**Who needs it**
A rental firm lends survey aircraft to quarry, road and farm surveyors. It wants a battery-powered fixed-wing drone that takes off and lands vertically. The crews change weekly, and the aircraft is packed, carried and set down hard.

**Goals**
- Map large sites from clearings 5 m across, with no runway, launcher or net.
- One person readies it in 10 minutes without tools.
- Damaged wings, tail surfaces and motors can be exchanged separately.

**Targets**
- Volume: 300 aircraft a year.
- Payload: up to 2 kg. Take-off mass: at most 14 kg.
- Flight time: 2.5 hours with the standard camera, cruising at 18 m/s or more.
- Manoeuvres to 2.5 g, and speeds to 30 m/s.
- Touchdown at 0.5 m/s, with some sideways drift.
- Camera window at least 100 mm above the ground.
- Sharp pictures in cruise.
- Heading known at standstill, before take-off.
- All drives can be made safe on the ground from outside.

**Must fit**
- The firm's battery pack: 44.4 V, 27 Ah, 5.7 kg, 240 × 135 × 100 mm, with a carrying handle on top.
- The standard camera: body 100 × 72 × 50 mm, lens 60 mm across, 0.58 kg, looking straight down.
- The firm's transport cases: 1,250 × 450 × 450 mm inside. An aircraft may fill more than one.

**Environment**
- Up to 40 °C in full sun, with dust and damp grass. It does not fly in rain.

## Design

**Energy decides the layout**

The pack holds 27 Ah × 44.4 V = 1,199 Wh. Spread over 2.5 hours, that allows about 460 W in cruise and almost nothing for hovering. A pure multirotor is out. Four 406 mm rotors lifting 14 kg need about 1.43 kW ideally and about 2.4 kW from the battery, which empties it in half an hour. The wing must do the work, and the rotors only start and end the flight.

Tilting two of the lift rotors forward would save a motor. But a propeller that hovers well has a fine pitch. At 170 mm of pitch and 21 m/s it must turn at 21 / 0.17 = 124 rev/s, or 7,400 rpm, before it begins to pull. A tilting pair also puts two loaded pivots into the hands of weekly crews. I take four fixed lift rotors and a separate pusher with 280 mm of pitch.

The wing spans 2,530 mm and has about 0.64 m². At 14 kg and 21 m/s it needs a lift coefficient of 137 N / (270 Pa × 0.64 m²) = 0.8, which leaves room before the stall.

The rotors sit on two booms under the wing, 1,010 mm apart across and 808 mm fore and aft, so their discs clear both wing edges. I could carry the tail on the booms too, but each would grow by about 190 mm and the boom joint would then hold the tail. A V-tail on the fuselage cone needs only two panels, and the booms stay at 950 mm.

**Lift, thrust and yaw**

Each rotor carries 34 N in hover and gives 64 N at full thrust, so 256 N stand against 137 N of weight. Hover takes about 0.8 N m at 6,000 rpm. The motor gives 0.9 N m continuously and 1.5 N m at its peak, directly and through its own two ball bearings.

Drag torque alone turns a large aircraft slowly. I lean each rotor 5° outward, which adds 34 N × sin 5° × 0.404 m = 1.2 N m of yaw per rotor to the 0.8 N m from drag.

The pusher gives 70 N and 1.8 N m at its peak. An aileron at 30 m/s asks for roughly 0.2 N m at its hinge. Through an 18 mm arm and a 25 mm horn that is 0.14 N m at the servo, which stalls at 1 N m.

**Coming apart for the case**

A centre section with the booms attached would be 950 mm one way and over a metre the other, so wings and booms must separate.

A carbon joiner of 25 × 22 mm slides through the fuselage into both wings. Half the lift at 2.5 g is 172 N. Taken 530 mm outboard of the sleeve's supports, it makes 91 N m, or about 150 MPa in the tube. Outboard of the boom an 18 × 16 mm spar takes over, with 90 N × 319 mm / 215 mm³ = 133 MPa.

A 12 mm rear pin sets the incidence. With one rear rotor at full thrust and the front one idle, it sees 64 N × 457 mm / 120 mm = 244 N. A screw along the span would have to be turned inside the fuselage, so a sprung toggle latch on top draws each wing home. Its two springs pull with 2 × 13 N/mm × 2 mm = 52 N against the 11 N by which the leaning rotors pull outward. Electrical plugs mate in the same move, and their sockets float 0.4 mm so that they carry no flight load.

Each boom hangs on two M5 thumb screws. Two dowels enter first and locate it. The screws clamp aluminium sleeves against brass inserts, because plastic under preload creeps. Two carbon strips of 15 × 2 mm carry the bending: 64 N × 352 mm / 150 mm³ = 150 MPa.

Each tail panel plugs in on a stainless pin and is held by a lock screw. A flush one would need a coin, so its knurled head, 12 mm across, stands about 9 mm out of the saddle. Where the pin's 7.8 mm shank enters the spar, the root moment of 34 N × 210 mm gives 153 MPa, while 303 stainless yields at 190 or more.

**A fuselage round the pack**

The pack sits ahead of the wing joiner, close against the front spar frame, because it sets the balance. It stands between plywood rails and stops with 0.7 mm of play, under two buckled straps. Five frames, three floors and two cheeks of 3 mm birch plywood key together into one crate, which is fitted out on the bench and bonded into the lower shell.

The camera stands on four hollow silicone balls of 2.7 N/mm. With its plate it weighs about 0.61 kg, so it swings at 21 Hz. In cruise the pusher turns at more than 21 / 0.28 = 75 rev/s, well above that. At 2 kg the same balls drop to about 12 Hz, and a heavy payload needs a harder grade.

The front legs are one bow of 3.42 mm 7075 aluminium. At the touchdown deceleration of 265 N / 5.7 kg, each front foot takes about 260 N. At the outer bolt holes that gives 260 N × 79 mm / 54 mm³ = 380 MPa, and about 410 MPa with the twist from the swept legs, below yield at about 500.

**Making 300 a year**

Hand laminate would be lightest, but 14 large skins per aircraft make 4,200 lay-ups a year. I vacuum-form them from ASA, with 2° of draft at the fuselage and boom partings, trim them on a router and bond them over glass tape. The wing skins are 0.5 mm of ASA lined with carbon cloth on the bias, which takes torsion, and rigid foam cores keep them from buckling.

The control surfaces have a constant section, so they are sawn from an extrusion. Wing fairings, wing tips, wing root ribs and boom cores are thin, and either curved both ways or full of seats, so they are injection moulded. Small brackets and ducts that follow the fuselage's curves are sintered in PA12. Flat aluminium parts are laser-cut, round ones turned. Motors, controllers, propellers, servos, latches, carbon tubes and avionics are bought.

**Current, air and signals**

A power board shares the pack among the wings and the pusher. The two controllers of a wing draw up to 76 A together, and each pole uses two 40 A contacts of the root plug. The wires run behind the spar and down through the boom plug. The pair is twisted, so that its field cancels at the compass in the right wing. The lift controllers' heat sinks lie in the rotor wash, and two scoops feed the pusher's motor.

Two satellite antennas stand 774 mm apart and give heading at standstill. An arming switch on the right flank stops all motors on the ground. Servos left live could still pinch a hand, so it cuts their supply too; the compass shares this supply and wakes only on arming. In flight the autopilot holds the motor signals open and the supply on, so a broken switch lead can stop neither.

**Assembly and service**

The crate goes into the lower shell, the upper shell closes it, and tail saddle, wing fairings, legs and pusher follow. Wings and booms are built round their tubes and strips. In the field the order is joiner, wings, booms, tail panels, camera, battery, hatches. Servos come out under screwed covers, and the pusher's motor leaves through the open tail after four screws.

**Check against the brief**

- Clearing of 5 m: met for size, with a 2.53 m span; control in gusts to be tested.
- Ten minutes, one person: to be tested. No tools: met, since the wings latch, and thumb screws hold the booms, the tail panels and the camera.
- Separate exchange: met for wings, tail panels, and booms with their drives, but not yet for single motors. A lift motor's four screws are reached through the boom's vent, and the pusher's through the open tail, but all five motors need plugs in their leads, which aren't in the model yet.
- Volume of 300: not shown. The wings' carbon linings still make 4 × 300 = 1,200 lay-ups a year; their hours and the moulds' cycle times must be worked out, and output tested.
- Payload and mass: missed. My budget is 12.58 kg with the camera, but the formed pieces bring my estimate to 13.7 kg. That leaves 0.9 kg of payload within 14 kg, and 2 kg makes about 15.1 kg. I accepted heavier sheet to avoid lay-ups. The airframe must lose 15.1 − 14 = 1.1 kg. Thinner, cloth-lined shells cost lay-ups and save only a part, since those of fuselage and booms weigh about 1 kg in all; the parts inside must get lighter too.
- Flight time: to be tested, and I expect a shortfall. At 460 W, 2.5 hours leave 49 Wh, which is about 73 seconds of hover and no reserve, and the extra mass raises the power. The pack is given, so I ask the firm: may hover and reserve shorten the flight? If not, the cruise power must fall below 460 W.
- Cruise speed: 21 m/s by calculation; to be tested.
- 2.5 g and 30 m/s: the tubes hold by calculation at 14 kg, with about 150 MPa against some 500 for rolled carbon tube; skins in hot sun and flutter to be tested.
- Touchdown: level, on both front feet, the bow stays below yield by calculation. One foot landing first takes the same energy alone, at about √2 × 410 = 580 MPa, which is too much. The bow needs more section at its outer bolts, and a fatigue sum there. Then a landing on one foot first, the bow's seat in the belly, drift on the nylon rear leg, and hard setting down by crews are to be tested.
- Camera window: met, at about 115 mm.
- Sharp pictures: to be tested.
- Heading at standstill: provided for; accuracy to be tested.
- Drives safe from outside: provided for. With the arming switch open on the ground, the five motors get no signal and the four servos no supply, provided that the autopilot has ended its in-flight hold. That it does so after every landing, even a crash, is to be tested.
- Battery and camera: met. The pack has a bay of 241.4 × 136.4 mm, and the lens a 62 mm hole in the camera's plate.
- Cases: met. The fuselage is 1,210 mm long and about 325 mm high, and its 430 mm propeller must be turned level. A wing with its pin is about 1,170 mm long, and a boom with its propellers turned across takes 950 × 406 mm.
- Heat, dust and damp grass: to be tested. The motor windings are varnished but open.

Three weak spots remain. The pusher's tips pass 27 mm above the ground, so it must not run there. The autopilot blocks the pusher until the aircraft has climbed 10 m, and again from the start of the vertical descent. The front feet stand only about 240 mm apart, so the aircraft needs fairly level ground; the slope it stands must be worked out, or the feet set wider. With four lift rotors, the loss of one in hover loses the aircraft. So that it falls or tips onto nobody, it takes off and lands by radio command, from a distance still to be worked out. Only after a lost link or on a low battery does it land by itself, so that ground stays clear throughout the flight.

**What still has to wait**

The release waits for the distance from which crews command take-off and landing, for a stronger leg bow, for plugs in the motor leads, and for the firm's answer on flight time. Payloads over 0.9 kg wait for a lighter airframe, which the model below doesn't have.

design.py (build123d, millimetres) builds the pieces and their assembly, and ends with product, the parts list, where each made piece names the folder of its shop programs. Its other words: bodies: what moves as one, the first standing still; joins: how the copies of a body hold; joints: a tree, each at 0 in the pose drawn; loops: pins that close a linkage; cables: drawn only; order: each copy with the way it comes from, and how far; show: about six seconds of the product at work; bends: pressed aside as the other moves; yearly: how many are made in a year; spec: the ratings, loads, sizes and flows of such a product; drives: what moves each axis; tools: tool points with their payload; balances: it walks, flies, swims or balances. Part 1 of 5:

FILE: design.py
"""VTOL fixed-wing survey aircraft: four lift rotors, a pusher, two ailerons and two ruddervators.

x points to the left wing tip, y aft from the nose, z up from the floor. Handed pieces are drawn for the left side.
"""

import math
from bisect import bisect
from functools import cache
from itertools import accumulate
from typing import NamedTuple

from build123d import *


BOND = 0.1  # glue line
PLY = 3
FAR = 400  # a cut that goes right through
PRINT_WALL = 1.2  # brackets and small fairings are sintered nylon
MOULD_WALL, MOULD_FILLET, SCREW_BOSS, SCREW_GRIP = 1.2, 0.6, 4.2, 6  # wing fairings and root ribs are moulded ASA
SEAM = 0.3  # gap round a piece that stands in a window of a skin
CORNER = 2  # radius that the router leaves in a window
PILOT, TAPPING_HOLE = 1.7, 2.6  # for tapping screws 2.2
M3_HOLE, M4_HOLE = 3.4, 4.5
TAB = 20  # plywood parts key into each other; their slots are a glue line larger all round
TAPE_THICK, HULL_LAP, BOOM_LAP = 0.3, 10, 6  # glass tape behind each seam, and how far it laps each half
HULL_TAPE_FRONT, BOOM_TAPE_END = 12, 458

# Fuselage. Its datum is the plane in which the two shells meet; it rises toward the tail.
NOSE_Z, HULL_TILT, HULL_LENGTH = 180, 3, 1166
HULL_WALL = 1.2
HULL_ROWS = (  # y, half width, top, bottom, fullness above, fullness below
    (0, 4, 3, 4, 2, 2),
    (1, 11, 8, 11, 2, 2),
    (4, 21, 15, 21, 2, 2.1),
    (13, 37, 25, 36, 2, 2.2),
    (30, 55, 38, 49, 2, 2.4),
    (60, 72, 50, 58, 2.1, 2.8),
    (115, 85, 62, 66, 2.1, 3.3),
    (200, 93, 75, 76, 2.1, 3.8),
    (300, 97, 86, 82, 2.1, 4),
    (380, 100, 99, 86, 2.1, 4),
    (450, 102, 113, 89, 2.1, 4),
    (520, 104, 114, 92, 2.1, 4),
    (640, 99, 99, 95, 2.1, 4),
    (730, 83, 82, 88, 2.1, 3.8),
    (820, 61, 66, 72, 2.1, 3.4),
    (920, 42, 54, 53, 2.1, 3),
    (1020, 36, 45, 43, 2.1, 2.5),
    (1100, 35, 39, 37, 2, 2.2),
    (HULL_LENGTH + 10, 34, 33, 33, 2, 2),
)
LEAN = 2  # draft of the shells at their parting
SHELL_BOND = 0.15  # glue line between the two shells
SKIRT = 4  # how far a forming tool runs on past the parting

# Wing and tail panels: x along the span, y aft from the root's trailing edge, z off the chord plane.
PANEL_SKIN = 0.7
CLOTH = 0.1  # carbon cloth that lines the wing's skins, within their thickness
CHORD_POINTS = (0, 0.0125, 0.05, 0.1, 0.2, 0.3, 0.45, 0.6, 0.8, 1)
CLARK_Y = ((0, 1.9, 4.3, 6.1, 8.2, 8.9, 8.7, 7.4, 4.3, 0), (0, 1.5, 2.5, 2.9, 2.9, 2.6, 2.05, 1.49, 0.74, 0))  # percent of the chord, above and below
NACA_0010 = ((0, 1.5, 2.8, 3.7, 4.6, 4.8, 4.5, 3.7, 2.1, 0),) * 2
WING_ROOT, WING_Y, WING_Z, WING_INCIDENCE = 132, 624, 178, 2.1
WING_STATIONS = ((WING_ROOT, -302, 0), (1075, -226, 0), (1105, -218, 0))  # x, leading edge, trailing edge
WING_TIP = ((1125, -212, 0, 1), (1150, -199, 0, 4), (1175, -180, 0, 10), (1200, -155, 0, 18), (1222, -126, 0, 28), (1240, -96, 0, 37), (1254, -65, 0, 45), (1265, -29, 0, 52))  # and the rise
TAIL_X, TAIL_Y, TAIL_Z, TAIL_DIHEDRAL = 46, 1135, 284, 34
TAIL_STATIONS = ((0, -199, 0), (210, -169, 12), (420, -113, 24))
TAIL_TIP = ((431, -108, 24.6, 0), (440, -99, 25.1, 0), (447, -84, 25.5, 0), (452, -58, 25.8, 0))

# Booms: y from the middle, z from the plane in which the two shells meet.
BOOM_X, BOOM_Y, BOOM_Z, BOOM_WALL = 503, 469, 155, 1
ROTOR_Y, ROTOR_CANT = 404, 5
ARM_ROWS = (  # from the pylon to the tip, as HULL_ROWS
    (185, 25, 16, 13, 3.5, 2.8),
    (230, 25, 16, 13, 3.5, 2.8),
    (280, 25, 16, 13, 3.5, 2.8),
    (315, 27, 16, 14, 3.3, 2.6),
    (345, 32, 17, 16, 2.8, 2.4),
    (380, 36, 18, 17, 2.5, 2.3),
    (ROTOR_Y, 37, 18, 17, 2.4, 2.3),
    (430, 35, 17, 16, 2.3, 2.2),
    (450, 28, 15, 14, 2.2, 2.1),
    (464, 19, 11, 11, 2, 2),
    (472, 10, 7, 7, 2, 2),
    (475, 3, 2, 2, 2, 2),
)
PYLON_ROWS = (
    (-165, 26, 18, 13, 3.8, 2.8),
    (-145, 27, 25, 13, 4.5, 2.8),
    (-126, 28, 31, 13, 5, 2.8),
    (-112, 28, 24, 13, 5, 2.8),
    (-90, 28, 21.5, 13, 5, 2.8),
    (-45, 28, 21.5, 13, 5, 2.8),
    (30, 28, 21.5, 13, 5, 2.8),
    (105, 28, 21.5, 13, 5, 2.8),
    (148, 28, 21.5, 13, 5, 2.8),
    (168, 27, 19, 13, 4, 2.8),
)
BOOM_ROWS = (*((-y, *rest) for y, *rest in ARM_ROWS[::-1]), *PYLON_ROWS, *ARM_ROWS)

# Propellers: radius, chord ahead of the blade's axis, chord behind it, thickness.
LIFT_PITCH, LIFT_HUB = 170, 7
LIFT_BLADE = ((6, 9, 9, 5), (22, 9, 10, 5), (40, 11, 22, 4.5), (65, 13, 28, 4), (100, 13, 25, 3.2), (140, 12, 20, 2.5), (175, 10, 15, 1.8), (197, 7, 12, 1.3), (203, 2, 11, 1))
PUSHER_PITCH, PUSHER_HUB = 280, 12
PUSHER_BLADE = ((8, 7, 7, 9), (25, 8, 8, 8), (55, 12, 15, 6), (90, 15, 19, 4.5), (130, 14, 18, 3.4), (170, 10, 14, 2.4), (200, 5, 11, 1.6), (215, 0, 8, 1))

HULL = Location((0, 0, NOSE_Z), (HULL_TILT, 0, 0))
WING = Location((0, WING_Y, WING_Z), (-WING_INCIDENCE, 0, 0))
TAIL = Location((TAIL_X, TAIL_Y, TAIL_Z), (0, -TAIL_DIHEDRAL, 0))
BOOM = Location((BOOM_X, BOOM_Y, BOOM_Z))

UP, DOWN = (Align.CENTER, Align.CENTER, Align.MIN), (Align.CENTER, Align.CENTER, Align.MAX)
OUTBOARD, INBOARD, AFT, FLIP = Rot(0, 90, 0), Rot(0, -90, 0), Rot(-90, 0, 0), Rot(0, 180, 0)
HERE = [Location()]


class Opening(NamedTuple):
    """A hatch's opening: two arcs in plan, which turn into a sill on each flank."""

    front: float
    front_radius: float
    back: float
    back_radius: float
    sill: float
    relief: float = 0  # by so much the coaming's ledge is lower along the sills, where the pack passes it


FRONT_OPENING, REAR_OPENING = Opening(116, 600, 408, 410, 31, 2.5), Opening(437, 600, 768, 200, 23)
HATCH_GAP, HATCH_CORNER, LEDGE, COAMING_LAP, SEAL = 0.6, 15, 7, 7.5, 2
SEAL_STRIP, TAPE_STRIP = (-1.5, -6.5, 3), (6.5, 0.5, SEAL)  # edges and thickness; the hatch squeezes the seal by a third
FRONT_SEAL_STRIP = (-1.5, -4.5, 3)  # as narrow as the ledge beside the pack
LINER, CORE, UNDER_LEDGE = HULL_WALL + BOND, 3.9, 2 * HULL_WALL + SEAL  # depths of a doubler's two faces, and of a ledge's underside
BOSS_D, BOSS_HOLE = 5, 5.6
CATCH_INSET, CATCH_PLATE, CATCH_BODY, CATCH_SCREWS = 24, (22, 30), (10, 24, 15), (16, 23)
CATCH_SHIFT = 6  # the catch is dropped into its seat, and then pushed this far under the keeper
BOLT_TOP, BOLT_NOSE, BOLT_WIDTH, BOLT_TRAVEL = -8, 22, 6, 6
TONGUE_TIP, TONGUE_TOP, TONGUE_TILT = -4, -UNDER_LEDGE - 0.25, 8.5  # the front hatch tilts about this edge until it can be drawn aft
HINGE_WIDTH, HINGE_LEAF, HINGE_SCREWS, HINGE_KNUCKLE = 28, 15, (16, 23), 4
ANTENNAS = ((80, 46), (854, 50))  # y, and z of the foot
ANTENNA_D, ANTENNA_HIGH, ANTENNA_PCD, COLLAR_D, COLLAR_FLANGE = 41, 38, 26, 45, 51
PITOT_Y, PITOT_Z, PITOT_TIP, PITOT_D, PITOT_LENGTH, PITOT_BORE, PITOT_CHAMFER = 37, 79, 3, 4, 21, 2, 0.6
PITOT_PLATE, PITOT_PLATE_THICK, PITOT_SCREWS = (23, 22), 1.2, (17, 15)
POD_D, POD = 5.8, (-5, 8, 14)  # from the probe's rear end: the pod's mouth, the start of its taper, and its tail
MAST_Y, MAST_LEAN, MAST_HIGH, MAST_HOLE = 28, 15, 39, 9  # y where it meets the pod; it leans forward
MAST, MAST_FLARE = ((0, 7.4, 3.8), (-MAST_HIGH - 5, 10.4, 4.6)), 3  # down from the pod's axis: chord and thickness
STATIC_BORE, STATIC_HOLE, STATIC_FROM_TIP, PITOT_CORE = (3, 15), 0.8, 11, (1.9, 1.3, 26)  # the static room round the core tube
NIPPLE_D, NIPPLE_PITCH, AIR_WAY = 2, 6, 1.5
AIR_TUBE, AIR_TUBE_FOOT, MAST_PITCH, MAST_SPLAY, MAST_BORE = (NIPPLE_D, AIR_WAY, 50), 53, 3.4, 0.5, 2.1  # two straight tubes run up the mast, and part toward its foot
CAMERA_Y, PORT_D, LENS_D, CAMERA_BODY, CAMERA_SCREWS = 530, 82, 60, (100, 72, 50), (76, 52)
VENT_Y, VENT, VENT_SCREWS = 392, (48, 42), (46, 51)
DRAINS, EYELET, EYELET_RIM = ((0, 56), (22, 796)), (3, 2.4, 3), (5, 0.8)  # x and y in the belly; diameter, bore and length; diameter and height
SWITCH_AT, SWITCH_BUSH, SWITCH_HOLE, SWITCH_GRIP, SWITCH_TAGS = (709, -67), 7, 7.2, 1.6, 17  # y and z on the right flank
SCOOP_Y, SCOOP_Z, SCOOP_HOLE = 1058, -12, 12
GEAR_Y, GEAR_PAD, GEAR_BOLTS = 317, (98, 40), ((-41, 9), (-21, -9), (21, -9), (41, 9))
GEAR_PATCH, GEAR_PAD_THICK, GEAR_WALL, KEEL_X, KEEL_FRONT = (130, 58), 7, 2, 52, 245
NUT_PLATE, NUT_PLATE_THICK, CLINCH_SHANK, CLINCH_BODY = (94, 35), 1.9, (5.4, 0.9), (7.9, 2)  # diameter and height of a self-clinching nut M4
GEAR_THICK, GEAR_FLAT, GEAR_RADIUS, GEAR_ANGLE = 3.42, 46, 45, 67
GEAR_OUTLINE = ((0, -16, 16), (0.2, -14, 12), (0.42, -17, 9), (0.57, -24, 3), (0.75, -36, -14), (0.94, -50, -33), (0.98, -52, -36), (1, -52, -36))  # share of a leg's length; its front and back edge
FOOT_D, FOOT_HIGH, SHOE_D, SHOE_RIM, SHOE_HIGH, SHOE_FLOOR = 20, 4, 22, 2, 7, 2.2
REAR_LEG_Y, LEG_SCREW_Y = 1130, 1005
REAR_LEG = ((0, -16, 16, 4), (33, -25, 10, 4.5), (75, -40, 2, 5.5), (121, -62, -6, 7), (160, -90, -13, 8.5), (186, -116, -18, 10), (212, -146, -23, 11))  # z, front, back, half thickness
LEG_SLOT_Y, LEG_SLOT, LEG_SPIGOT_TOP = 1066, (10, 56), -18
PUSHER_CONTROLLER_Y, CONTROLLER_SEAT = 880, (46, 108)

# Inside the fuselage
FRAME_WEB = 11
NOSE_FRAME_Y, FRONT_SPAR_Y, REAR_SPAR_Y, BAY_FRAME_Y, CONE_FRAME_Y, TAIL_FRAME_Y = 104, 375, 434, 650, 810, 995
FRAME_TOP, CHEEK_X, CHEEK_TAB, FLOOR_TABS, YOKE_Z = 10, 70, 14, (-30, 30), 12
BATTERY_FLOOR_Z, PAYLOAD_FLOOR_Z, AVIONICS_FLOOR_Z = -57, -63, -45  # upper faces
BATTERY, BATTERY_PLAY, STRAPS, STRAP = (135, 240, 100), 0.7, (205, 350), (20, 1.2)
BATTERY_Y = FRONT_SPAR_Y - BATTERY_PLAY - BATTERY[1] / 2
STOP_X, STOP_TAB_Y, RAIL, RAIL_Y, BATTERY_EDGE, HANDLE_AFT = 30, 122, (120, 14), sum(STRAPS) / 2, 6, 13
BUCKLE_X, BUCKLE_LIFT = 16, 0.8  # its joint lies beside the pack's handle, and it rests on the strap's ends
BUCKLE_STRAP = 20  # width of the strap
BUCKLE_W = 26  # width
BUCKLE_H = 7.5  # thickness
BUCKLE_L = 42  # length, closed
BUCKLE_SOCKET = 27  # length of the socket
BUCKLE_SLOT = 3.2  # length of a strap slot
BUCKLE_BAR = 2.8  # width of a strap bar
BUCKLE_WALL = 1.3  # wall over the prongs
BUCKLE_RING = 5  # length of the socket's closed mouth
STRAP_LAP, STRAP_TAIL = 16, 65  # the sewn end, and the one to pull on
RAIL_X, RAIL_TABS = (BATTERY[0] + PLY) / 2 + BATTERY_PLAY, (-30, 30)
FIREWALL_Y, FIREWALL_THICK, FIREWALL_BORE, FIREWALL_PCD, FIREWALL_LUG, MOTOR_PLATE_D = 1115, 3.04, 58, 57, 9, 64
PUSHER_PCD, PUSHER_D, PUSHER_LENGTH, PUSHER_SHAFT = 30, 50, 50, 8
SPINNER_D, SPINNER_LENGTH, SPINNER_BAND, SPINNER_TIP, SPINNER_THREAD, SPINNER_HOLE, TOMMY_D, TOMMY_Z = 18, 27, 6, 4, 14, (6.8, 16), 3, 21
SHAFT_THREAD, SHAFT_NOSE, SET_SCREW_Z, SET_SCREW_LENGTH, DRIVE_PINS = 9, (6, 15), 13, 5, (15, 3, 6)  # from the hub's face; the pins' pitch, diameter and height
DAMPERS, DAMPER_HIGH, CAMERA_PLATE, CAMERA_PLATE_THICK = (124, 56), 15, (142, 74), 1.9
DAMPER_D, DAMPER_WALL, DAMPER_CAP, DAMPER_BOSS = 18, 2, (12, 1.5), (6.5, 5)  # a cap's flats and height; diameter and length of its tapped boss
BOARD_THICK, BOARD_CORNER, BOARD_HOLE, STANDOFF = 1.6, 3, 3.2, 8
POWER_Y, POWER_BOARD = 465, (140, 50)
POWER_SCREWS = ((-65, -20), (65, -20), (-65, 20), (65, 20), (0, -5.5), (0, 20.5))  # the last two stand beside the battery's socket
POWER_PADS = {"battery": (0, 7.5), "left": (45, 14), "right": (-45, 14), "pusher": (55, 3), "logic": (-64, 0), "payload": (65, -9)}  # middle of each pair of poles, or of a plug
POLE_PITCH, BATTERY_PITCH, POLE_PIN, BATTERY_PLUG = 11, 17, 6.2, (35, 17)  # the battery's plug is a QS10
SIGNAL_Y, SIGNAL_BOARD = 684, (120, 56)
SIGNAL_SCREWS = ((-55, -23), (55, -23), (-55, 23), (55, 23))
SIGNAL_PLUGS = {
    **{name: (x, -23) for name, x in (("supply", -44.3), ("right wing", -28), ("autopilot", 0), ("left wing", 28), ("camera", 43))},
    **{name: (x, 23) for name, x in (("safety", -43), ("right tail", -28), ("arming", -13), ("event", 0), ("pusher", 13), ("left tail", 28))},
}
AUTOPILOT_Y, AUTOPILOT, PAD_THICK = 610, (82, 44, 20), 4
RECEIVER_Y, RECEIVER, RADIO_Y, RADIO, EAR, EAR_THICK = 740, (64, 44, 14), 787, (50, 30, 12), 5, 2
AIRSPEED_SENSOR, COMPASS_MODULE = (32, 16, 8), (24, 16, 6)
CLIP_BASE, CLIP_BORE = (12, 14, 1.2), 9
CLIPS_AT = ((-78, 270, BATTERY_FLOOR_Z), (-80, 355, BATTERY_FLOOR_Z), (-85, 568, PAYLOAD_FLOOR_Z), (85, 568, PAYLOAD_FLOOR_Z), (68, 720, AVIONICS_FLOOR_Z))
SWITCH_LEAD, PORT_PITCH, PORT_INSET, PORT_DEPTH = (-40, 720), 12, 6, 1.5


class Panel(NamedTuple):
    """A wing or a tail panel, with its control surface and the servo that moves it."""

    foil: tuple
    stations: tuple
    tip: tuple
    flap_start: float
    flap_chord: float
    hinge_z: float
    travel: float
    link_x: float
    servo_y: float
    rod: float
    cove_flange: float
    nose_tape: float  # the share of the chord that the tape behind the leading edge covers
    root_plate: tuple  # y from and to
    lining: float  # how much of the skin's thickness is cloth and its glue line
    hollow: float  # the share of the chord up to which its fairing is hollow


WING_PANEL = Panel(CLARK_Y, WING_STATIONS, WING_TIP, 660, 59, 5, 20, 897, -126, 50, 6, 0.04, (-139, -69), CLOTH + BOND, 0.965)
TAIL_PANEL = Panel(NACA_0010, TAIL_STATIONS, TAIL_TIP, 33, 52, 0, 25, 212, -95, 38, 2, 0.06, (-156, -97), 0, 0.92)
FLAP_GAP, SKIN_LIP, HINGE_WIRE, LUG, COVE_WEB = 1, 2, 2, 4, 2
FLAP_WALL, FLAP_WEB, FLAP_WEBS = 0.8, 0.6, (0, 18, 35)
WIRE_CHAMFER, HINGE_BORE, LUG_NOTCH, HORN_SLOT = 0.5, 2.3, (LUG + 0.8, 4.8, 1.6), 2.4  # a notch's width, its reach behind the hinge and its corners
SERVO, SERVO_AXIS, SERVO_LUGS, SERVO_DEPTH, SERVO_ARM = (10, 30, 35.5), 6, 37, 7.2, 18
SERVO_COVER, COVER_CENTRE, COVER_SCREWS, COVER_THICK = (52, 50), (-21, 9), (45, 43), 1
LUG_SCREWS = (2.5, 15.5)  # inboard of a servo cover's middle: a further screw on each side of each of the servo's lugs
HORN, HORN_THICK, HORN_FOOT, LINK_OFFSET, LINK_LENGTH, LINK_STUD, ARM_THICK = 25, 1.9, (6, 30), 3.5, 15, 4, 2
COMPASS_AT, COMPASS_COVER, COMPASS_SCREWS, COMPASS_AFT = (384, -96), (64, 36), (56, 28), 7
ROOT_GAP, FAIRING_EDGE, SADDLE_EDGE = 0.3, 0.6, 0.9  # a fairing's end stands back from its lands; the thickness of the edges that lie on the fuselage
WING_FOOT = (  # where a fairing runs out on the fuselage: share of the chord; y, and the angle from the left seam upward, above the panel and below it
    (0, 298, -4, 298, -4),
    (0.03, 312, 8, 315, -17),
    (0.15, 360, 14, 366, -22),
    (0.35, 430, 13.5, 432, -24),
    (0.6, 515, 7, 512, -26.5),
    (0.85, 604, -5.5, 600, -27),
    (1, 660, -21, 660, -21.8),
)
TAIL_FOOT = (  # over 90, it runs on level past the crown, into its twin
    (0, 916, 64, 916, 64),
    (0.03, 921, 88, 929, 43),
    (0.15, 958, 96, 966, 27),
    (0.35, 1008, 94, 1010, 21),
    (0.6, 1066, 94, 1066, 23),
    (0.8, 1114, 94, 1108, 31),
    (0.92, 1141, 78, 1136, 41),
    (1, 1157, 54, 1157, 51),
)
LATCH_X, LATCH_Y, LATCH_Z, LATCH_POCKET, LATCH_REACH, LATCH_SCREWS = 143, -167, 19, 22, 17, (10, 24)
LATCH_PIVOT, LATCH_TRUNNION, TRUNNION_D, BAIL_WIRE, BAIL_X, SAFETY_Y = (0, 5), (-5, 3.8), 3.6, 2, 8, -17  # y and z of two pins
LATCH_SPRING, LATCH_SPRING_FREE = (3.8, 2.2, 11.5), 13.5  # diameter, bore and fitted length: 10 turns of 0.8, 13 N/mm, solid at 9.6
POCKET_END, DRAFT, KEEPER_POCKET, SCREW_RIB, FAIRING_COLLAR = 41, 1, 32, (4.2, 5), 7
ROOT_PLATE_THICK, ROOT_PLATE_DEEP = 3.04, 3
GATES, GATE_PAD, GATE_RELIEF = ((-165, 5), (-181, 4)), 7, 10  # y and z of the sprues of fairing and root rib; each faces a hole in the other piece

# Inside the panels
JOINER_AT, JOINER_D, JOINER_BORE, JOINER_BUFFER, SLEEVE_D, SLEEVE_BORE, SLEEVE_SOCKET = (-208, 8), 25, 22, 4, 26.4, 25.2, 24
SPAR_AT, SPAR_D, SPAR_FROM, SPAR_TO = (-166, 6.5), 18, 187, 1025
REAR_PIN_AT, REAR_PIN_D, REAR_PIN_FROM, REAR_PIN_TO = (-88, 7), 12, 93, 197
ROOT_PLUG_AT, WIRE_WAY = (-126, 8), (-126, 7.5, 34, 15)
WING_RIBS, HARD_RIB = (190, WING_STATIONS[-1][0] - PLY / 2), 16  # the first is two plies thick
CORE_SPANS = {"inner": (WING_RIBS[0] + 1.5 * PLY + 2 * BOND, BOOM_X - HARD_RIB / 2 - BOND), "outer": (BOOM_X + HARD_RIB / 2 + BOND, WING_STATIONS[1][0])}
ROOT_RIB, SOCKET_BLOCK = 11, (JOINER_AT[0] - SLEEVE_D / 2 - 3, SPAR_AT[0] + SPAR_D / 2 + 2)  # the width of a root rib; y from and to
CORE_SHARES, CORE_FOOT, CORE_CORNER, SLOT_RADIUS = (0.045, 0.3, 0.92), 0.15, 5, 8  # of the chord: a foam core's nose, the start of its flat underside, its back
CELL, CELL_WEB = 34, 6
TIP_WALL, TIP_SEAM = 1, 0.5  # the glue line at a wing tip's root has room for what is left of its gate
TIP_END, TIP_CLOSING = 0.1, 12  # the share of its thickness that the wing's tip keeps at its very end, and the length in which it closes
PEGS, PEG_D, PEG_BORE = (25, 55), 6, 4  # from the leading edge; the pegs locate a tip on the last rib
TAIL_RIB, TAIL_SPAR_Y, TAIL_SPAR_D, TAIL_SPAR_TO, TAIL_DOWEL_Y, TAIL_PLUG_Y = TAIL_STATIONS[-1][0] - PLY / 2, -130, 10, 276, -60, -95
TAIL_CORE_SPAN, TAIL_CORE_SHARES, TAIL_WIRE_WAY = (14, TAIL_STATIONS[1][0], TAIL_RIB - PLY / 2 - BOND), (0.07, 0.72), 9.5
TAIL_PIN_D, TAIL_SOCKET, SOCKET_CHAMFERS = 9.96, (12, 10, 46), (0.3, 0.4)  # diameter, reamed bore and length; outside and inside
TAIL_PIN_OUT, TAIL_PIN_IN, TAIL_PIN_SHANK, TAIL_PIN_CHAMFERS, TAIL_LOCK_X, TAIL_LOCK_Z = 45, 30, 7.8, (1, 0.5), -15, 9.5
TAIL_GROOVE, TAIL_GROOVE_RADIUS, TAIL_LOCK_LENGTH, TAIL_LOCK_HEAD, TAIL_LOCK_KNOB = (8, 5), 1, 6, (8, 6), (12, 5)  # diameter and length of the groove, of the head's collar, whose foot is sunk in the saddle, and of the knob on it; the screw's tip presses on the groove's floor before its head seats
LOCK_INSERT_BODY, LOCK_INSERT_HEAD = (4, 2.6), (7, 0.8)  # diameter and length
SADDLE_WALL = 1
SLEEVE_HOLE, ROOT_WIRE_HOLE, TAIL_WIRE_HOLE, REAR_PIN_HOLE = 28, 18, 8, 13


class Connector(NamedTuple):
    """Width and length of flange, rear body and mating shell; pitch and diameter of the screw holes; the flange's thickness, and its seat's depth behind the joint."""

    flange: tuple
    body: tuple
    shell: tuple
    screws: float
    hole: float
    plate: float
    seat: float


POWER_CONNECTOR = Connector((12.5, 53), (10.7, 41.3), (9.2, 39.8), 47, 3.1, 1, 4)  # D-sub 9W4, shell size B of IEC 60807-3
SERVO_CONNECTOR = Connector((7.8, 23.8), (6.9, 14), (6.3, 13.8), 18.2, 2.4, 2.4, 4.9)  # micro-D, 15 contacts, MIL-DTL-83513
SERVO_SOCKET = SERVO_CONNECTOR._replace(flange=(7.8, 28), screws=21)  # the same on a longer flange, which has room for float bushings
CONNECTOR_TAIL, FLOAT = 8, 0.4  # body behind the flange; how far a socket moves each way on its float bushings
FLOAT_BUSH, FLOAT_RIM = 3, (4.4, 0.5)  # diameter of a bushing's waist; diameter and height of its two rims

# Inside the booms
STRIP_X, STRIP, STRIP_Z, STRIP_END = 20, (2, 15), 1.5, 366
BOOM_BOLTS, BOOM_PLUG_Y, PAD_Z, PAD, PAD_Y, BOLT_SEAT_Z, POST_D = (-52, 83), 31, 22, (16, 156), 15.5, -15.5, 13
BOOM_SCREW_HEAD = 11
POST_BORE, SADDLE, SADDLE_Z, CORE_WALL, CORE_PARTING = 8.8, (38, 12), 10.5, 2, 19
BOOM_SLEEVE, BOOM_SLEEVE_CHAMFER = (7.94, 5.45, PAD_Z - BOLT_SEAT_Z), 0.2  # tube 5/16 x 0.049 inch
INSERT_BODY, INSERT_HEAD = (8, 8.5), (11, 1)  # diameter and length
INSERT_GRIP = 0.5  # a heat-set insert's knurl is so much larger than its hole, and melts into the wall; its body is drawn at the hole's size
BOOM_DOWELS, DOWEL_D, DOWEL_HOLE, DOWEL_SUNK = (-30, 68), 4, 4.2, 8  # they stand as far out of the pad, and enter before the plug
MOTOR_D, MOTOR_HIGH, MOTOR_PCD, MOTOR_SPIGOT, CAP_SCREWS = 56, 27, 25, 4, 12
CUP_D, CUP_WALL, CUP_FLOOR, CUP_HIGH, CUP_HOLE, CUP_LEAD, CUP_LEAD_Z, CUP_VENT, CUP_EDGE = 62, 1.2, 2, 20, 64, 10, 5.5, 12, 0.3
AIR_HOLE, AIR_PCD, LEAD_BUSH = 5, 27, (CUP_LEAD - 0.1, 8.4, 4)
CAP_D, CAP_THICK, CAP_CHAMFER, SEAT_FLOOR, BOOM_VENT = 20, 2.5, 0.6, 3, 36
VENT_SPOKE, VENT_HUB, VENT_EYE = 4, 15, 9
SPACER_D, SPACER_BORE, CLAMP_ARM, CLAMP_THICK = 6, 3.2, 7.6, 1.9
CONTROLLER_Y, CONTROLLER_Z, CONTROLLER, HEAT_SINK, CONTROLLER_SCREWS = 259, 15, (28, 60, 10), (24, 49, 5), (30, 32)
PLATE, PLATE_THICK, PLATE_SCREWS = (35, 98), 1.21, (24, 89)


# ---------------------------------------------------------------- Outer forms


def twin(place):
    """The place of a copy on the right side."""
    (x, y, z), (a, b, c) = place.position, place.orientation
    return Location((-x, y, z), (a, -b, -c))


def both(*places):
    """The places on the left, and then their twins."""
    return [*places, *map(twin, places)]


def between(rows, at):
    """The row at a station, straight between its neighbours."""
    k = min(max(bisect([row[0] for row in rows], at), 1), len(rows) - 1)
    share = (at - rows[k - 1][0]) / (rows[k][0] - rows[k - 1][0])
    return tuple(a + (b - a) * share for a, b in zip(rows[k - 1], rows[k]))


@cache
def faired(rows, parts):
    """Rows on curves that pass through the given ones without overshoot; each step is cut into parts."""
    steps = [math.hypot(b[0] - a[0], max(abs(v - u) for u, v in zip(a[1:4], b[1:4]))) for a, b in zip(rows, rows[1:])]
    rates = [[(v - u) / h for u, v in zip(a, b)] for a, b, h in zip(rows, rows[1:], steps)]
    slopes = [rates[0], *([2 * p * q / (p + q) if p * q > 0 else 0 for p, q in zip(a, b)] for a, b in zip(rates, rates[1:])), rates[-1]]
    out = []
    for k, h in enumerate(steps):
        for t in (i / parts for i in range(parts)):
            ends = zip(rows[k], rows[k + 1], slopes[k], slopes[k + 1])
            out.append(tuple((1 + 2 * t) * (1 - t) ** 2 * a + t * (1 - t) ** 2 * h * p + t * t * (3 - 2 * t) * b + t * t * (t - 1) * h * q for a, b, p, q in ends))
    return (*out, rows[-1])


@cache
def sunk(rows, depth, parts=24):
    """The faired rows of the surface that lies depth under the outer one."""
    fine, out = faired(rows, 24), []
    for k in range(0, len(fine), 24 // parts):
        row, a, b = fine[k], fine[max(k - 1, 0)], fine[min(k + 1, len(fine) - 1)]
        slopes = [(b[i] - a[i]) / (b[0] - a[0]) for i in (1, 2, 3)]
        shift = depth * math.sin(math.atan(sum(slopes) / 3)) if k < len(fine) - 1 else -depth
        out.append((row[0] + shift, *(size + s * shift - depth * math.hypot(1, s) for size, s in zip(row[1:4], slopes)), *row[4:]))
    return tuple(out)


def arch_point(row, side, turn):
    """x and z on the upper (side 1) or lower (-1) half of a section, at a turn from 0 to pi."""
    half, high, power = row[1], row[2 if side > 0 else 3], row[4 if side > 0 else 5]
    rise = abs(math.sin(turn)) ** (2 / power) if 1e-9 < turn < math.pi - 1e-9 else 0
    across = math.copysign(abs(math.cos(turn)) ** (2 / power), math.cos(turn))
    return (half - math.tan(math.radians(LEAN)) * high * rise) * across, side * high * rise


def arch(row, side, spans=16):
    """That half of a section as one curve, from +x to -x."""
    fine = [Vector(x, row[0], z) for x, z in (arch_point(row, side, math.pi * (1 - math.cos(k * math.pi / 400)) / 2) for k in range(401))]
    run = [0, *accumulate((b - a).length for a, b in zip(fine, fine[1:]))]
    spots = [(bisect(run, s := run[-1] * k / spans) - 1, s) for k in range(1, spans)]
    points = [fine[0], *(fine[i] + (fine[i + 1] - fine[i]) * ((s - run[i]) / (run[i + 1] - run[i])) for i, s in spots), fine[-1]]
    ways = [Vector(-math.tan(math.radians(LEAN)), 0, way * side).normalized() * (run[-1] / spans) for way in (1, -1)]
    return Edge.make_spline(points, ways, parameters=list(range(spans + 1)), scale=False)


@cache
def half_body(rows, side, depth=0, skirt=0):
    """The upper or lower half of a fuselage or boom, depth under its outer surface, with a skirt past the parting."""
    wires = []
    for row in sunk(rows, depth, 4):
        curve = arch(row, side)
        feet = [Vector(way * (row[1] + skirt * math.tan(math.radians(LEAN))), row[0], -side * skirt) for way in (-1, 1)]
        corners = [curve @ 1, *feet, curve @ 0] if skirt else feet
        wires.append(Wire([curve, *(Edge.make_line(a, b) for a, b in zip(corners, corners[1:]))]))
    return Solid.make_loft(wires)


@cache
def layer(rows, side, outer, inner):
    """The half shell between two depths under the surface."""
    faces, rims = [], []
    for depth in (outer, inner):
        body = half_body(rows, side, depth)
        flat = min(body.faces(), key=lambda face: face.bounding_box(optimal=False).size.Z)
        faces += [face for face in body.faces() if face != flat]
        rims.append(flat.outer_wire())
    return Solid(Shell([*faces, Face(rims[0], [rims[1]])]))


@cache
def whole_body(rows, depth=0):
    """Both halves as one solid."""
    return Solid.make_loft([Wire([arch(row, 1), arch(row, -1)]) for row in sunk(rows, depth, 4)])


def skin_height(rows, side, y, x=0, depth=0):
    """z of the upper or lower surface over a point of the plan."""
    row, low, high = between(sunk(rows, depth), y), 0, math.pi / 2
    for _ in range(30):
        turn = (low + high) / 2
        low, high = (turn, high) if arch_point(row, side, turn)[0] > abs(x) else (low, turn)
    return arch_point(row, side, turn)[1]


def skin_width(rows, y, z, depth=0):
    """Half the width at a height."""
    row, low, high = between(sunk(rows, depth), y), 0, math.pi / 2
    for _ in range(30):
        turn = (low + high) / 2
        low, high = (turn, high) if arch_point(row, 1 if z > 0 else -1, turn)[1] ** 2 < z * z else (low, turn)
    return arch_point(row, 1 if z > 0 else -1, turn)[0]


def on_hull(side, y, lift=0, reach=12):
    """A place on the fuselage's top or bottom centre line, with z pointing out of the skin and x across."""
    fore, aft = (skin_height(HULL_ROWS, side, y + way * reach) for way in (-1, 1))
    slope = round(math.degrees(math.atan2(aft - fore, 2 * reach)))
    return Location((0, y, round(skin_height(HULL_ROWS, side, y), 1)), (slope, 0, 0)) * Rot(0, 0 if side > 0 else 180, 0) * Pos(0, 0, lift)


def on_belly(x, y):
    """A place on the fuselage's underside, with z pointing out of the skin."""
    spot = lambda dx, dy: Vector(x + dx, y + dy, skin_height(HULL_ROWS, -1, y + dy, x + dx))
    along = spot(0, 2) - spot(0, -2)
    return Location(Plane(spot(0, 0), along, along.cross(spot(2, 0) - spot(-2, 0))))


def on_right_flank(y, z):
    """A place on the fuselage's right side, with z pointing out of the skin."""
    spot = lambda dy, dz: Vector(-skin_width(HULL_ROWS, y + dy, z + dz), y + dy, z + dz)
    along = spot(2, 0) - spot(-2, 0)
    return Location(Plane(spot(0, 0), along, (spot(0, 2) - spot(0, -2)).cross(along)))


@cache
def unit_flank(foil, side):
    """One side of an aerofoil of chord 1 in the XY plane; the parameter is the root of the distance from its nose."""
    points = [(u, side * h / 100) for u, h in zip(CHORD_POINTS, foil[side < 0])]
    rows = [(-x**0.5, x, -y) for x, y in points[:0:-1]] + [(x**0.5, x, y) for x, y in points]
    return Edge.make_spline([row[1:] for row in rows], parameters=[row[0] for row in rows])


def flank_point(foil, station, side, share, grow=0):
    """The point at a share of the chord on the section's upper or lower side, moved out by grow."""
    x, front, back, rise = (*station, 0)[:4]
    curve = unit_flank(foil, side).geom_adaptor()
    point, way = curve.Value(share**0.5), curve.DN(share**0.5, 1)
    out = Vector(0, -side * way.Y(), side * way.X()).normalized() if share < 1 else Vector(0, 0, side)
    return Vector(x, front + point.X() * (back - front), rise + point.Y() * (back - front)) + out * grow


def flank(foil, station, side, grow=0, upto=1, spans=14):
    """That side as one curve, from the nose aft."""
    points = [flank_point(foil, station, side, upto * (k / spans) ** 2, grow) for k in range(spans + 1)]
    ways = [Vector(0, 0, points[1].Z - points[0].Z), (points[-1] * 3 - points[-2] * 4 + points[-3]) / 2]
    return Edge.make_spline(points, ways, parameters=list(range(spans + 1)), scale=False)


def aerofoil(foil, station, grow, upto=1):
    """A closed section, cut off at a share of the chord."""
    upper, lower = (flank(foil, station, side, grow, upto) for side in (1, -1))
    return Wire([upper, Edge.make_line(upper @ 1, lower @ 1), lower])


def flank_height(foil, stations, side, x, y, grow=0):
    """z of a panel's upper or lower side over a point of the plan."""
    station = between(stations, x)
    return flank_point(foil, station, side, (y - station[1]) / (station[2] - station[1])).Z + side * grow


def blade(rows, pitch, hand, steepest):
    """A propeller blade along +x that pulls toward +z; hand 1 turns anticlockwise seen from +z."""
    wires = []
    for radius, ahead, behind, thick in faired(rows, 2):
        angle = min(math.degrees(math.atan2(pitch, math.tau * radius)), steepest * min(radius / rows[2][0], 1) ** 2)
        plane = Pos(radius, 0, 0) * Rot(hand * angle, 0, 0)
        curves = []
        for heights in ((0, 0.45, 0.6, 0.4, 0.08), (0, -0.35, -0.35, -0.18, -0.08)):
            points = [(0, hand * (ahead - u * (ahead + behind)), h * thick) for u, h in zip((0, 0.1, 0.35, 0.7, 1), heights)]
            curves.append(Edge.make_spline(points, parameters=[0, 0.32, 0.6, 0.84, 1]))
        wires.append(plane * Wire([curves[0], Edge.make_line(curves[0] @ 1, curves[1] @ 1), curves[1]]))
    return Solid.make_loft(wires)


# ---------------------------------------------------------------- Features, added to the piece being built


def corners(size, place=Location()):
    """The four corners of a rectangle about a place."""
    return [place * Pos(i * size[0] / 2, j * size[1] / 2) for j in (-1, 1) for i in (-1, 1)]


def ring_of(diameter, count, place=Location(), start=0):
    """Places on a pitch circle."""
    return [place * Rot(0, 0, start + 360 * k / count) * Pos(diameter / 2, 0) for k in range(count)]


def post(places, diameter, low, high, mode=Mode.ADD):
    """A cylinder from low to high on the z axis of each place."""
    with Locations(*(place * Pos(0, 0, low) for place in places)):
        Cylinder(diameter / 2, high - low, align=UP, mode=mode)


def bore(places, diameter, low, high):
    post(places, diameter, low, high, Mode.SUBTRACT)


def pad(place, size, low, high, radius=0, grow=0, mode=Mode.ADD):
    """A rectangular boss or pocket from low to high on the z axis of a place."""
    with BuildSketch(Plane(place * Pos(0, 0, low))) as plan:
        if radius:
            RectangleRounded(size[0] + 2 * grow, size[1] + 2 * grow, radius)
        else:
            Rectangle(size[0] + 2 * grow, size[1] + 2 * grow)
    extrude(plan.sketch, amount=high - low, mode=mode)


def pocket(place, size, low, high, radius=0, grow=0):
    pad(place, size, low, high, radius, grow, Mode.SUBTRACT)


def drafted(place, size, low, high, radius=0, lean=DRAFT, mode=Mode.ADD):
    """A moulded boss or pocket that narrows from one height on the z axis of a place to another."""
    with BuildSketch(Plane(place * Pos(0, 0, low))) as plan:
        if size[0] == size[1] == 2 * radius:
            Circle(radius)
        else:
            RectangleRounded(*size, radius)
    extrude(plan.sketch, amount=abs(high - low), dir=Plane(place).z_dir * (high - low), taper=lean, mode=mode)


def slab(x, y, z):
    """A box between two values on each axis."""
    return Solid.make_box(x[1] - x[0], y[1] - y[0], z[1] - z[0], Plane((x[0], y[0], z[0])))


def window(place, size, radius=CORNER):
    """In the sketch being drawn: the cut-out in a skin for a pad that may stand at a slant."""
    slant = abs(Plane(place).z_dir.Z)
    lean = (1 - slant**2) ** 0.5 * HULL_WALL * 2
    with Locations((place.position.X, place.position.Y)):
        RectangleRounded(size[0] + 2 * SEAM, round(size[1] * slant + 2 * (SEAM + lean), 1), radius)


def connector_screws(kind, joint):
    """Where a plug's screws bear; the joint's z points to the mating half."""
    return [joint * Pos(0, way * kind.screws / 2, kind.plate - kind.seat) for way in (-1, 1)]


def connector_boss(kind, joint, mode=Mode.ADD):
    pad(joint, kind.flange, -kind.seat - 6.5, 0, 2, 1.7, mode)


def connector_seat(kind, joint, play=SEAM):
    pocket(joint, kind.flange, -kind.seat, 2, 1, play)
    pocket(joint, kind.body, -kind.seat - CONNECTOR_TAIL - 1, 0, 1.5, play)
    bore(connector_screws(kind, joint), PILOT, -8, 0)


def drafted_post(place, diameter, low, high, mode=Mode.ADD):
    """A moulded boss, or the pin that cores a hole."""
    drafted(place, (diameter, diameter), low, high, diameter / 2, mode=mode)


def moulded_boss(kind, joint, play):
    """The box round a plug's seat, and the bosses of its screws."""
    drafted(joint, tuple(size + 2 * (play + MOULD_FILLET / 2 + MOULD_WALL) for size in kind.flange), 0, -kind.seat - MOULD_WALL, 1 + MOULD_WALL)
    for place in connector_screws(kind, joint):
        drafted_post(place, SCREW_BOSS, -1, -SCREW_GRIP)


def moulded_seat(kind, joint, play):
    """The steel that cores a plug's seat and the holes of its screws; it shuts flat on the other half."""
    with BuildPart() as steel:
        drafted(joint, tuple(size + 2 * (play + BOND) + MOULD_FILLET for size in kind.flange), 1, -kind.seat, 1 + MOULD_FILLET)
        fillet(steel.faces().sort_by(Axis(joint))[0].edges(), MOULD_FILLET)
        drafted(joint, tuple(size + 2 * (play + BOND) for size in kind.body), 1, -kind.seat - MOULD_WALL, 1.5)
        post(connector_screws(kind, joint), PILOT, -SCREW_GRIP, 0)
    return steel.part


def on_web(bosses, x, way):
    """Bosses that stand outboard (way 1) or inboard on a web at x, each with a fillet round its foot."""
    with BuildPart() as web:
        add([slab(sorted((x, x - way * FAR / 10)), (-FAR, FAR), (-FAR, FAR)), bosses])
        fillet([edge for foot in web.faces().sort_by(SortBy.AREA)[-2:].sort_by(Axis.X)[way > 0].inner_wires() for edge in foot.edges()], MOULD_FILLET)
    return web.part.split(Plane.YZ.offset(x - way * BOND), Keep.TOP if way > 0 else Keep.BOTTOM)


def funnel(place, narrow, wide, depth):
    """A lead-in that opens toward the z of a place."""
    with Locations(place):
        Cone(narrow / 2, wide / 2, depth, align=DOWN, mode=Mode.SUBTRACT)


def spots(points, place=Location()):
    """Points of a plan, as places about a place."""
    return [place * Pos(*point) for point in points]


def seam_tape(rows, start, end, depth, lap):
    """The tape that lies behind the left seam of a fuselage or boom."""
    add(whole_body(rows, depth) & slab((0, FAR), (start, end), (-lap, lap)))
    add(whole_body(rows, depth + TAPE_THICK), mode=Mode.SUBTRACT)


# ---------------------------------------------------------------- Places

FRONT_CATCH = on_hull(1, FRONT_OPENING.back - CATCH_INSET, 0.6)
REAR_CATCH = on_hull(1, REAR_OPENING.front + CATCH_INSET, 0.3) * Rot(0, 0, 180)
HINGE = on_hull(1, REAR_OPENING.back, 0.4)
TONGUE = on_hull(1, FRONT_OPENING.front + LEDGE)
PITOT = on_hull(1, PITOT_Y)
VENT_PLACE = on_hull(-1, VENT_Y)
VENT_HEADS = [on_belly(place.position.X, place.position.Y) for place in corners(VENT_SCREWS, Pos(0, VENT_Y))]
DRAIN_PLACES = [on_belly(*at) for at in DRAINS]
LEG_SCREW = on_hull(-1, LEG_SCREW_Y)
SWITCH = on_right_flank(*SWITCH_AT)
PUSHER_CONTROLLER = on_hull(-1, PUSHER_CONTROLLER_Y, 0, 45)
GEAR = Pos(0, GEAR_Y, round(skin_height(HULL_ROWS, -1, GEAR_Y)) - 1) * Rot(-HULL_TILT, 0, 0)

PUSHER = Pos(0, FIREWALL_Y + 2 * FIREWALL_THICK, 0) * AFT
SET_SCREW = Pos(0, SHAFT_NOSE[0] / 2 + SET_SCREW_LENGTH, SET_SCREW_Z) * AFT
NUT_SEAT = GEAR * Pos(0, 0, GEAR_PAD_THICK + BOND)
MAST_TOP = Pos(0, MAST_Y, PITOT_Z) * Rot(MAST_LEAN, 0, 0)
NIPPLES = [MAST_TOP * Pos(0, way * MAST_PITCH / 2) * Rot(way * MAST_SPLAY, 0, 0) * Pos(0, 0, -AIR_TUBE_FOOT) for way in (-1, 1)]  # static, then total pressure
CAMERA = Pos(0, CAMERA_Y, PAYLOAD_FLOOR_Z + DAMPER_HIGH + CAMERA_PLATE_THICK)
POWER = Pos(0, POWER_Y, PAYLOAD_FLOOR_Z + STANDOFF)
SIGNAL = Pos(0, SIGNAL_Y, AVIONICS_FLOOR_Z + STANDOFF)
MODULE_Z = AVIONICS_FLOOR_Z + STANDOFF
MODULE_EARS = [Pos(way * (size[0] / 2 + EAR), y) for y, size in ((RECEIVER_Y, RECEIVER), (RADIO_Y, RADIO)) for way in (-1, 1)]
WING_IN_HULL, TAIL_IN_HULL = HULL.inverse() * WING, HULL.inverse() * TAIL
LEVEL = Rot(-WING_INCIDENCE, 0, 0)  # turns the wing on to its flat underside
JOINER = Pos(0, *JOINER_AT) * OUTBOARD
SPAR = Pos(0, *SPAR_AT) * OUTBOARD
REAR_PIN = Pos(0, *REAR_PIN_AT) * OUTBOARD
FAIRING_GATE, RIB_GATE = (Pos(0, y, z) * OUTBOARD for y, z in GATES)
ROOT_JOINT = Pos(WING_ROOT, *ROOT_PLUG_AT) * OUTBOARD
LATCH = Pos(LATCH_X, LATCH_Y, LATCH_Z) * Rot(0, 0, 90)  # its y points inboard
KEEPER_SCREWS = [LATCH * Pos(x, LATCH_REACH + 7) for x in (-5, 5)]
BOOM_IN_WING = WING.inverse() * BOOM
BOOM_JOINT = Pos(0, BOOM_PLUG_Y, PAD_Z)
TAIL_SPAR = Pos(0, TAIL_SPAR_Y, 0) * OUTBOARD
TAIL_DOWEL = Pos(0, TAIL_DOWEL_Y, 0) * OUTBOARD
TAIL_JOINT = Pos(0, TAIL_PLUG_Y, 0) * OUTBOARD
TAIL_LOCK = Pos(TAIL_LOCK_X, TAIL_SPAR_Y, TAIL_LOCK_Z)
LOCK_INSERT = TAIL_LOCK * Pos(0, 0, -LOCK_INSERT_BODY[1]) * FLIP  # the seat of its head, which faces the socket
MOTORS = [Pos(0, way * ROTOR_Y, 12) * Rot(0, ROTOR_CANT, 0) * Pos(0, 0, -7) * Rot(0, 0, 90 - 90 * way) for way in (-1, 1)]  # leads leave toward its -y
CONTROLLERS = [Pos(0, way * CONTROLLER_Y, CONTROLLER_Z) for way in (-1, 1)]


def hinge_point(panel, x):
    return Vector(x, between(panel.stations, x)[2] - panel.flap_chord, panel.hinge_z)


def hinge_place(panel, x):
    """On the hinge line, with x along it."""
    line = hinge_point(panel, panel.stations[-1][0]) - hinge_point(panel, panel.flap_start)
    return Location(hinge_point(panel, x), (0, 0, math.degrees(math.atan2(line.Y, line.X))))


def bay_place(panel):
    """On the servo's axis, in the plane of the linkage, and parallel to the lower skin."""
    hinge = hinge_place(panel, panel.link_x)
    under = flank_height(panel.foil, panel.stations, -1, panel.link_x + COVER_CENTRE[0], panel.servo_y + COVER_CENTRE[1], PANEL_SKIN)
    return hinge * Pos(0, panel.servo_y - hinge.position.Y, round(under + SERVO_DEPTH - panel.hinge_z, 1)) * Rot(WING_INCIDENCE, 0, 0)


def cover_place(panel):
    """The inner face of the servo's cover, with z pointing out."""
    return bay_place(panel) * Pos(*COVER_CENTRE, COVER_THICK - SERVO_DEPTH) * FLIP


def cover_holes():
    """In a servo's cover, whose x points inboard."""
    return [*corners(COVER_SCREWS), *(Pos(x, way * COVER_SCREWS[1] / 2) for x in LUG_SCREWS for way in (-1, 1))]


def servo_screws(panel):
    return [bay_place(panel) * Pos(-30, SERVO[1] / 2 - SERVO_AXIS + way * SERVO_LUGS / 2, -0.75) * FLIP for way in (-1, 1)]


def ball_places(panel):
    """The balls on the servo's arm and on the horn."""
    return [bay_place(panel) * Pos(0, 0, -SERVO_ARM) * OUTBOARD, hinge_place(panel, panel.link_x) * Pos(0, 0, -HORN) * OUTBOARD]


def link_places(panel):
    """Each ball link, with x along the span and z toward the other one."""
    a, b = (place.position for place in ball_places(panel))
    span = Plane(hinge_place(panel, panel.link_x)).x_dir
    return [Location(Plane(here, span, there - here)) for here, there in ((a, b), (b, a))]


COMPASS = Pos(*COMPASS_AT, round(flank_height(CLARK_Y, WING_STATIONS, -1, *COMPASS_AT, PANEL_SKIN) + COVER_THICK, 1)) * Rot(WING_INCIDENCE, 0, 0) * FLIP


# ---------------------------------------------------------------- Fuselage


def plan_between(front, back, z, depth, spans=8):
    """The fuselage's outline at a height and a depth under its skin, from one y to another."""
    ys = [front + (back - front) * k / spans for k in range(spans + 1)]
    side = Edge.make_spline([(skin_width(HULL_ROWS, y, z, depth), y) for y in ys])
    other = side.mirror(Plane.YZ)
    return Face(Wire([side, Edge.make_line(side @ 1, other @ 1), other, Edge.make_line(other @ 0, side @ 0)]))


def opening_plan(opening, grow=0):
    """An opening seen from above; it runs out past both sides of the fuselage."""
    wide, ends = 112, []
    for y, radius, way in ((opening.front, opening.front_radius, -1), (opening.back, opening.back_radius, 1)):
        corner = y - way * (radius - math.sqrt((radius + grow) ** 2 - wide**2))
        ends.append(Edge.make_three_point_arc((way * wide, corner), (0, y + way * grow), (-way * wide, corner)))
    return Face(Wire([ends[0], Edge.make_line(ends[0] @ 1, ends[1] @ 0), ends[1], Edge.make_line(ends[1] @ 1, ends[0] @ 0)]))


def opening_room(opening, grow=0):
    """All that lies over the sills and between the arcs, with its four corners rounded."""
    room = Solid.extrude(Pos(0, 0, opening.sill - grow) * opening_plan(opening, grow), (0, 0, FAR))
    return room.fillet(HATCH_CORNER + grow, room.edges().group_by(Axis.Z)[0].filter_by(GeomType.CIRCLE))


def doubler(side, width, front, back):
    """A patch that is bonded to the inside of a shell."""
    return layer(HULL_ROWS, side, LINER, CORE) & slab((-width / 2, width / 2), (front, back), (-FAR, FAR))


def shell_holes(side):
    """Holes that are drilled at a slant, in a jig: place, diameter and depth."""
    holes = [(place, SLEEVE_HOLE, 30) for place in both(WING_IN_HULL * JOINER * Pos(0, 0, 115))]
    if side > 0:
        holes += [(place, TAIL_WIRE_HOLE, 26) for place in both(TAIL_IN_HULL * TAIL_JOINT * Pos(0, 0, -14))]
        holes += [(place, TAPPING_HOLE, 7) for place in corners(PITOT_SCREWS, PITOT * Pos(0, 0, 1))]
        holes += [(place, TAIL_SOCKET[0] + 0.5, 28) for place in both(TAIL_IN_HULL * TAIL_SPAR * Pos(0, 0, -16))]
        holes += [(MAST_TOP * Pos(0, 0, 4 - MAST_HIGH), MAST_HOLE, 10)]
        return holes + [(place, BOSS_HOLE, 7) for place in corners(HINGE_SCREWS, HINGE)[2:]]
    holes += [(SWITCH * Pos(0, 0, 1), SWITCH_HOLE, 7), *((place * Pos(0, 0, 1), TAPPING_HOLE, 7) for place in (LEG_SCREW, *VENT_HEADS))]
    holes += [(place * Pos(0, 0, 1), EYELET[0] + 2 * BOND, 7) for place in DRAIN_PLACES]
    holes += [(place, REAR_PIN_HOLE, 18) for place in both(WING_IN_HULL * REAR_PIN * Pos(0, 0, 110))]
    holes += [(place, ROOT_WIRE_HOLE, 25) for place in both(WING_IN_HULL * ROOT_JOINT * Pos(0, 0, -20))]
    return holes + [(place, SCOOP_HOLE, 22) for place in both(Pos(42, SCOOP_Y + 11, SCOOP_Z) * OUTBOARD)]


def shell_windows(side):
    """What the router cuts out of a shell, seen from above."""
    with BuildSketch() as windows:
        if side > 0:
            with Locations(*((0, y) for y, _ in ANTENNAS)):
                Circle(COLLAR_D / 2 + SEAM)
        else:
            with Locations((0, CAMERA_Y)):
                Circle(PORT_D / 2 + SEAM)
            window(GEAR, GEAR_PAD)
            window(VENT_PLACE, VENT)
            window(PUSHER_CONTROLLER, CONTROLLER_SEAT)
            window(Pos(0, LEG_SLOT_Y), LEG_SLOT)
    return windows.sketch


def hull_shell(side):
    with BuildPart() as shell:
        add(layer(HULL_ROWS, side, 0, HULL_WALL))
        add(slab((-FAR, FAR), (-1, HULL_LENGTH), (-1, FAR) if side > 0 else (-FAR, -SHELL_BOND)), mode=Mode.INTERSECT)
        if side > 0:
            add([opening_room(FRONT_OPENING), opening_room(REAR_OPENING)], mode=Mode.SUBTRACT)
        extrude(shell_windows(side), amount=FAR, both=True, mode=Mode.SUBTRACT)
        add([place * Solid.make_cylinder(d / 2, depth, Plane.XY.offset(-depth)) for place, d, depth in shell_holes(side)], mode=Mode.SUBTRACT)
    return shell.part


def make_upper_shell():
    return hull_shell(1)


def make_lower_shell():
    return hull_shell(-1)


def make_left_hull_tape():
    """Laps the seam of the shells from the nose to the firewall, and is cut away at their holes."""
    with BuildPart() as tape:
        seam_tape(HULL_ROWS, HULL_TAPE_FRONT, FIREWALL_Y - BOND, LINER, HULL_LAP)
        for place, diameter, depth in shell_holes(-1):
            if place.position.X > 0 and place.position.Z + diameter / 2 > -HULL_LAP:
                bore([place], diameter, -depth, 0)
    return tape.part


def make_right_hull_tape():
    return mirror(make_left_hull_tape(), Plane.YZ)


def hatch_catch(opening):
    return FRONT_CATCH if opening is FRONT_OPENING else REAR_CATCH


def hatch_windows(opening):
    with BuildSketch() as windows:
        window(hatch_catch(opening), (CATCH_PLATE[0] - 1, CATCH_PLATE[1] - 2))
        window(hatch_catch(opening) * Pos(0, BOLT_NOSE - CATCH_SHIFT - 4), (BOLT_WIDTH + 0.4, 8.4))  # the bolt goes in here, short of the seal
    return windows.sketch


def hatch_holes(opening):
    return [(place, BOSS_HOLE, 7) for place in corners(HINGE_SCREWS, HINGE)[:2]] if opening is REAR_OPENING else []


def hatch_sides(opening):
    """Seen from above, the lines at which a hatch is trimmed from its flange."""
    return plan_between(opening.front - 5, opening.back + 5, opening.sill + HATCH_GAP + HULL_WALL + SEAM, 0, 16)


def hatch(opening):
    with BuildPart() as lid:
        add(layer(HULL_ROWS, 1, 0, HULL_WALL))
        add(opening_room(opening, -HATCH_GAP), mode=Mode.INTERSECT)
        extrude(hatch_sides(opening), amount=FAR, dir=(0, 0, 1), mode=Mode.INTERSECT)
        extrude(hatch_windows(opening), amount=FAR, mode=Mode.SUBTRACT)
        for place, diameter, depth in hatch_holes(opening):
            bore([place], diameter, -depth, 0)
    return lid.part


def make_front_hatch():
    return hatch(FRONT_OPENING)


def make_rear_hatch():
    return hatch(REAR_OPENING)


def coaming_plan(opening):
    """A coaming seen from above, as it is trimmed from its flange."""
    z = opening.sill - COAMING_LAP + HULL_WALL + SEAM
    return plan_between(opening.front - 2 * COAMING_LAP, opening.back + 2 * COAMING_LAP, z, HULL_WALL + SEAL, 16) & opening_plan(opening, COAMING_LAP)


def relieved(opening):
    """The opening that a coaming's ledge follows."""
    return opening._replace(sill=opening.sill - opening.relief)


def coaming(opening):
    """The formed frame under an opening: a lap that is taped to the shell, and a ledge for the seal."""
    with BuildPart() as frame:
        add(layer(HULL_ROWS, 1, HULL_WALL + SEAL, UNDER_LEDGE))
        extrude(Pos(0, 0, opening.sill - COAMING_LAP) * coaming_plan(opening), amount=FAR, dir=(0, 0, 1), mode=Mode.INTERSECT)
        add(opening_room(relieved(opening), -LEDGE), mode=Mode.SUBTRACT)
    return frame.part


def keeper(opening):
    """Under the coaming's ledge, for the bolt to bear on."""
    with BuildPart() as block:
        pad(hatch_catch(opening) * Pos(0, CATCH_INSET - LEDGE / 2 + 0.5), (20, LEDGE), BOLT_TOP + 0.1, 0)
        add(half_body(HULL_ROWS, 1, UNDER_LEDGE + BOND), mode=Mode.INTERSECT)
    return block.part


def make_front_keeper():
    return keeper(FRONT_OPENING)


def make_rear_keeper():
    return keeper(REAR_OPENING)


def make_hinge_block():
    """Under the fixed leaf of the hinge."""
    with BuildPart() as block:
        add(doubler(1, HINGE_WIDTH + 4, REAR_OPENING.back + COAMING_LAP + 1, REAR_OPENING.back + 24))
        post(corners(HINGE_SCREWS, HINGE)[2:], BOSS_D, -7, 0)
        bore(corners(HINGE_SCREWS, HINGE)[2:], PILOT, -7, 0)
    return block.part


def make_front_coaming():
    return coaming(FRONT_OPENING)


def make_rear_coaming():
    return coaming(REAR_OPENING)


def foam_strip(opening, outer, inner, thick):
    """Stuck under the shell or the hatch, from outer to inner about the edge of the opening, and over the coaming."""
    with BuildPart() as strip:
        add(layer(HULL_ROWS, 1, HULL_WALL, HULL_WALL + thick))
        add(opening_room(opening, outer), mode=Mode.INTERSECT)
        add(opening_room(opening, inner), mode=Mode.SUBTRACT)
    return strip.part


def make_front_seal():
    return foam_strip(FRONT_OPENING, *FRONT_SEAL_STRIP)


def make_rear_seal():
    return foam_strip(REAR_OPENING, *SEAL_STRIP)


def make_front_tape():
    return foam_strip(FRONT_OPENING, *TAPE_STRIP)


def make_rear_tape():
    return foam_strip(REAR_OPENING, *TAPE_STRIP)


def catch_seat(opening):
    """Carries a hatch's spring bolt."""
    place = hatch_catch(opening)
    y, way = place.position.Y, 1 if opening is FRONT_OPENING else -1
    with BuildPart() as seat:
        add(doubler(1, 42, *sorted((y - way * 24, y + way * 13))))
        pad(place, (CATCH_PLATE[0] - 1, CATCH_PLATE[1] - 2), -6, 0, CORNER)
        pocket(place, CATCH_BODY, -12, 1, grow=0.3)
        pocket(place * Pos(0, CATCH_INSET / 2), (BOLT_WIDTH + 1, CATCH_INSET), -12, 1)
        bore(corners(CATCH_SCREWS, place), PILOT, -8, 0)
    return seat.part


def make_front_catch_seat():
    return catch_seat(FRONT_OPENING)
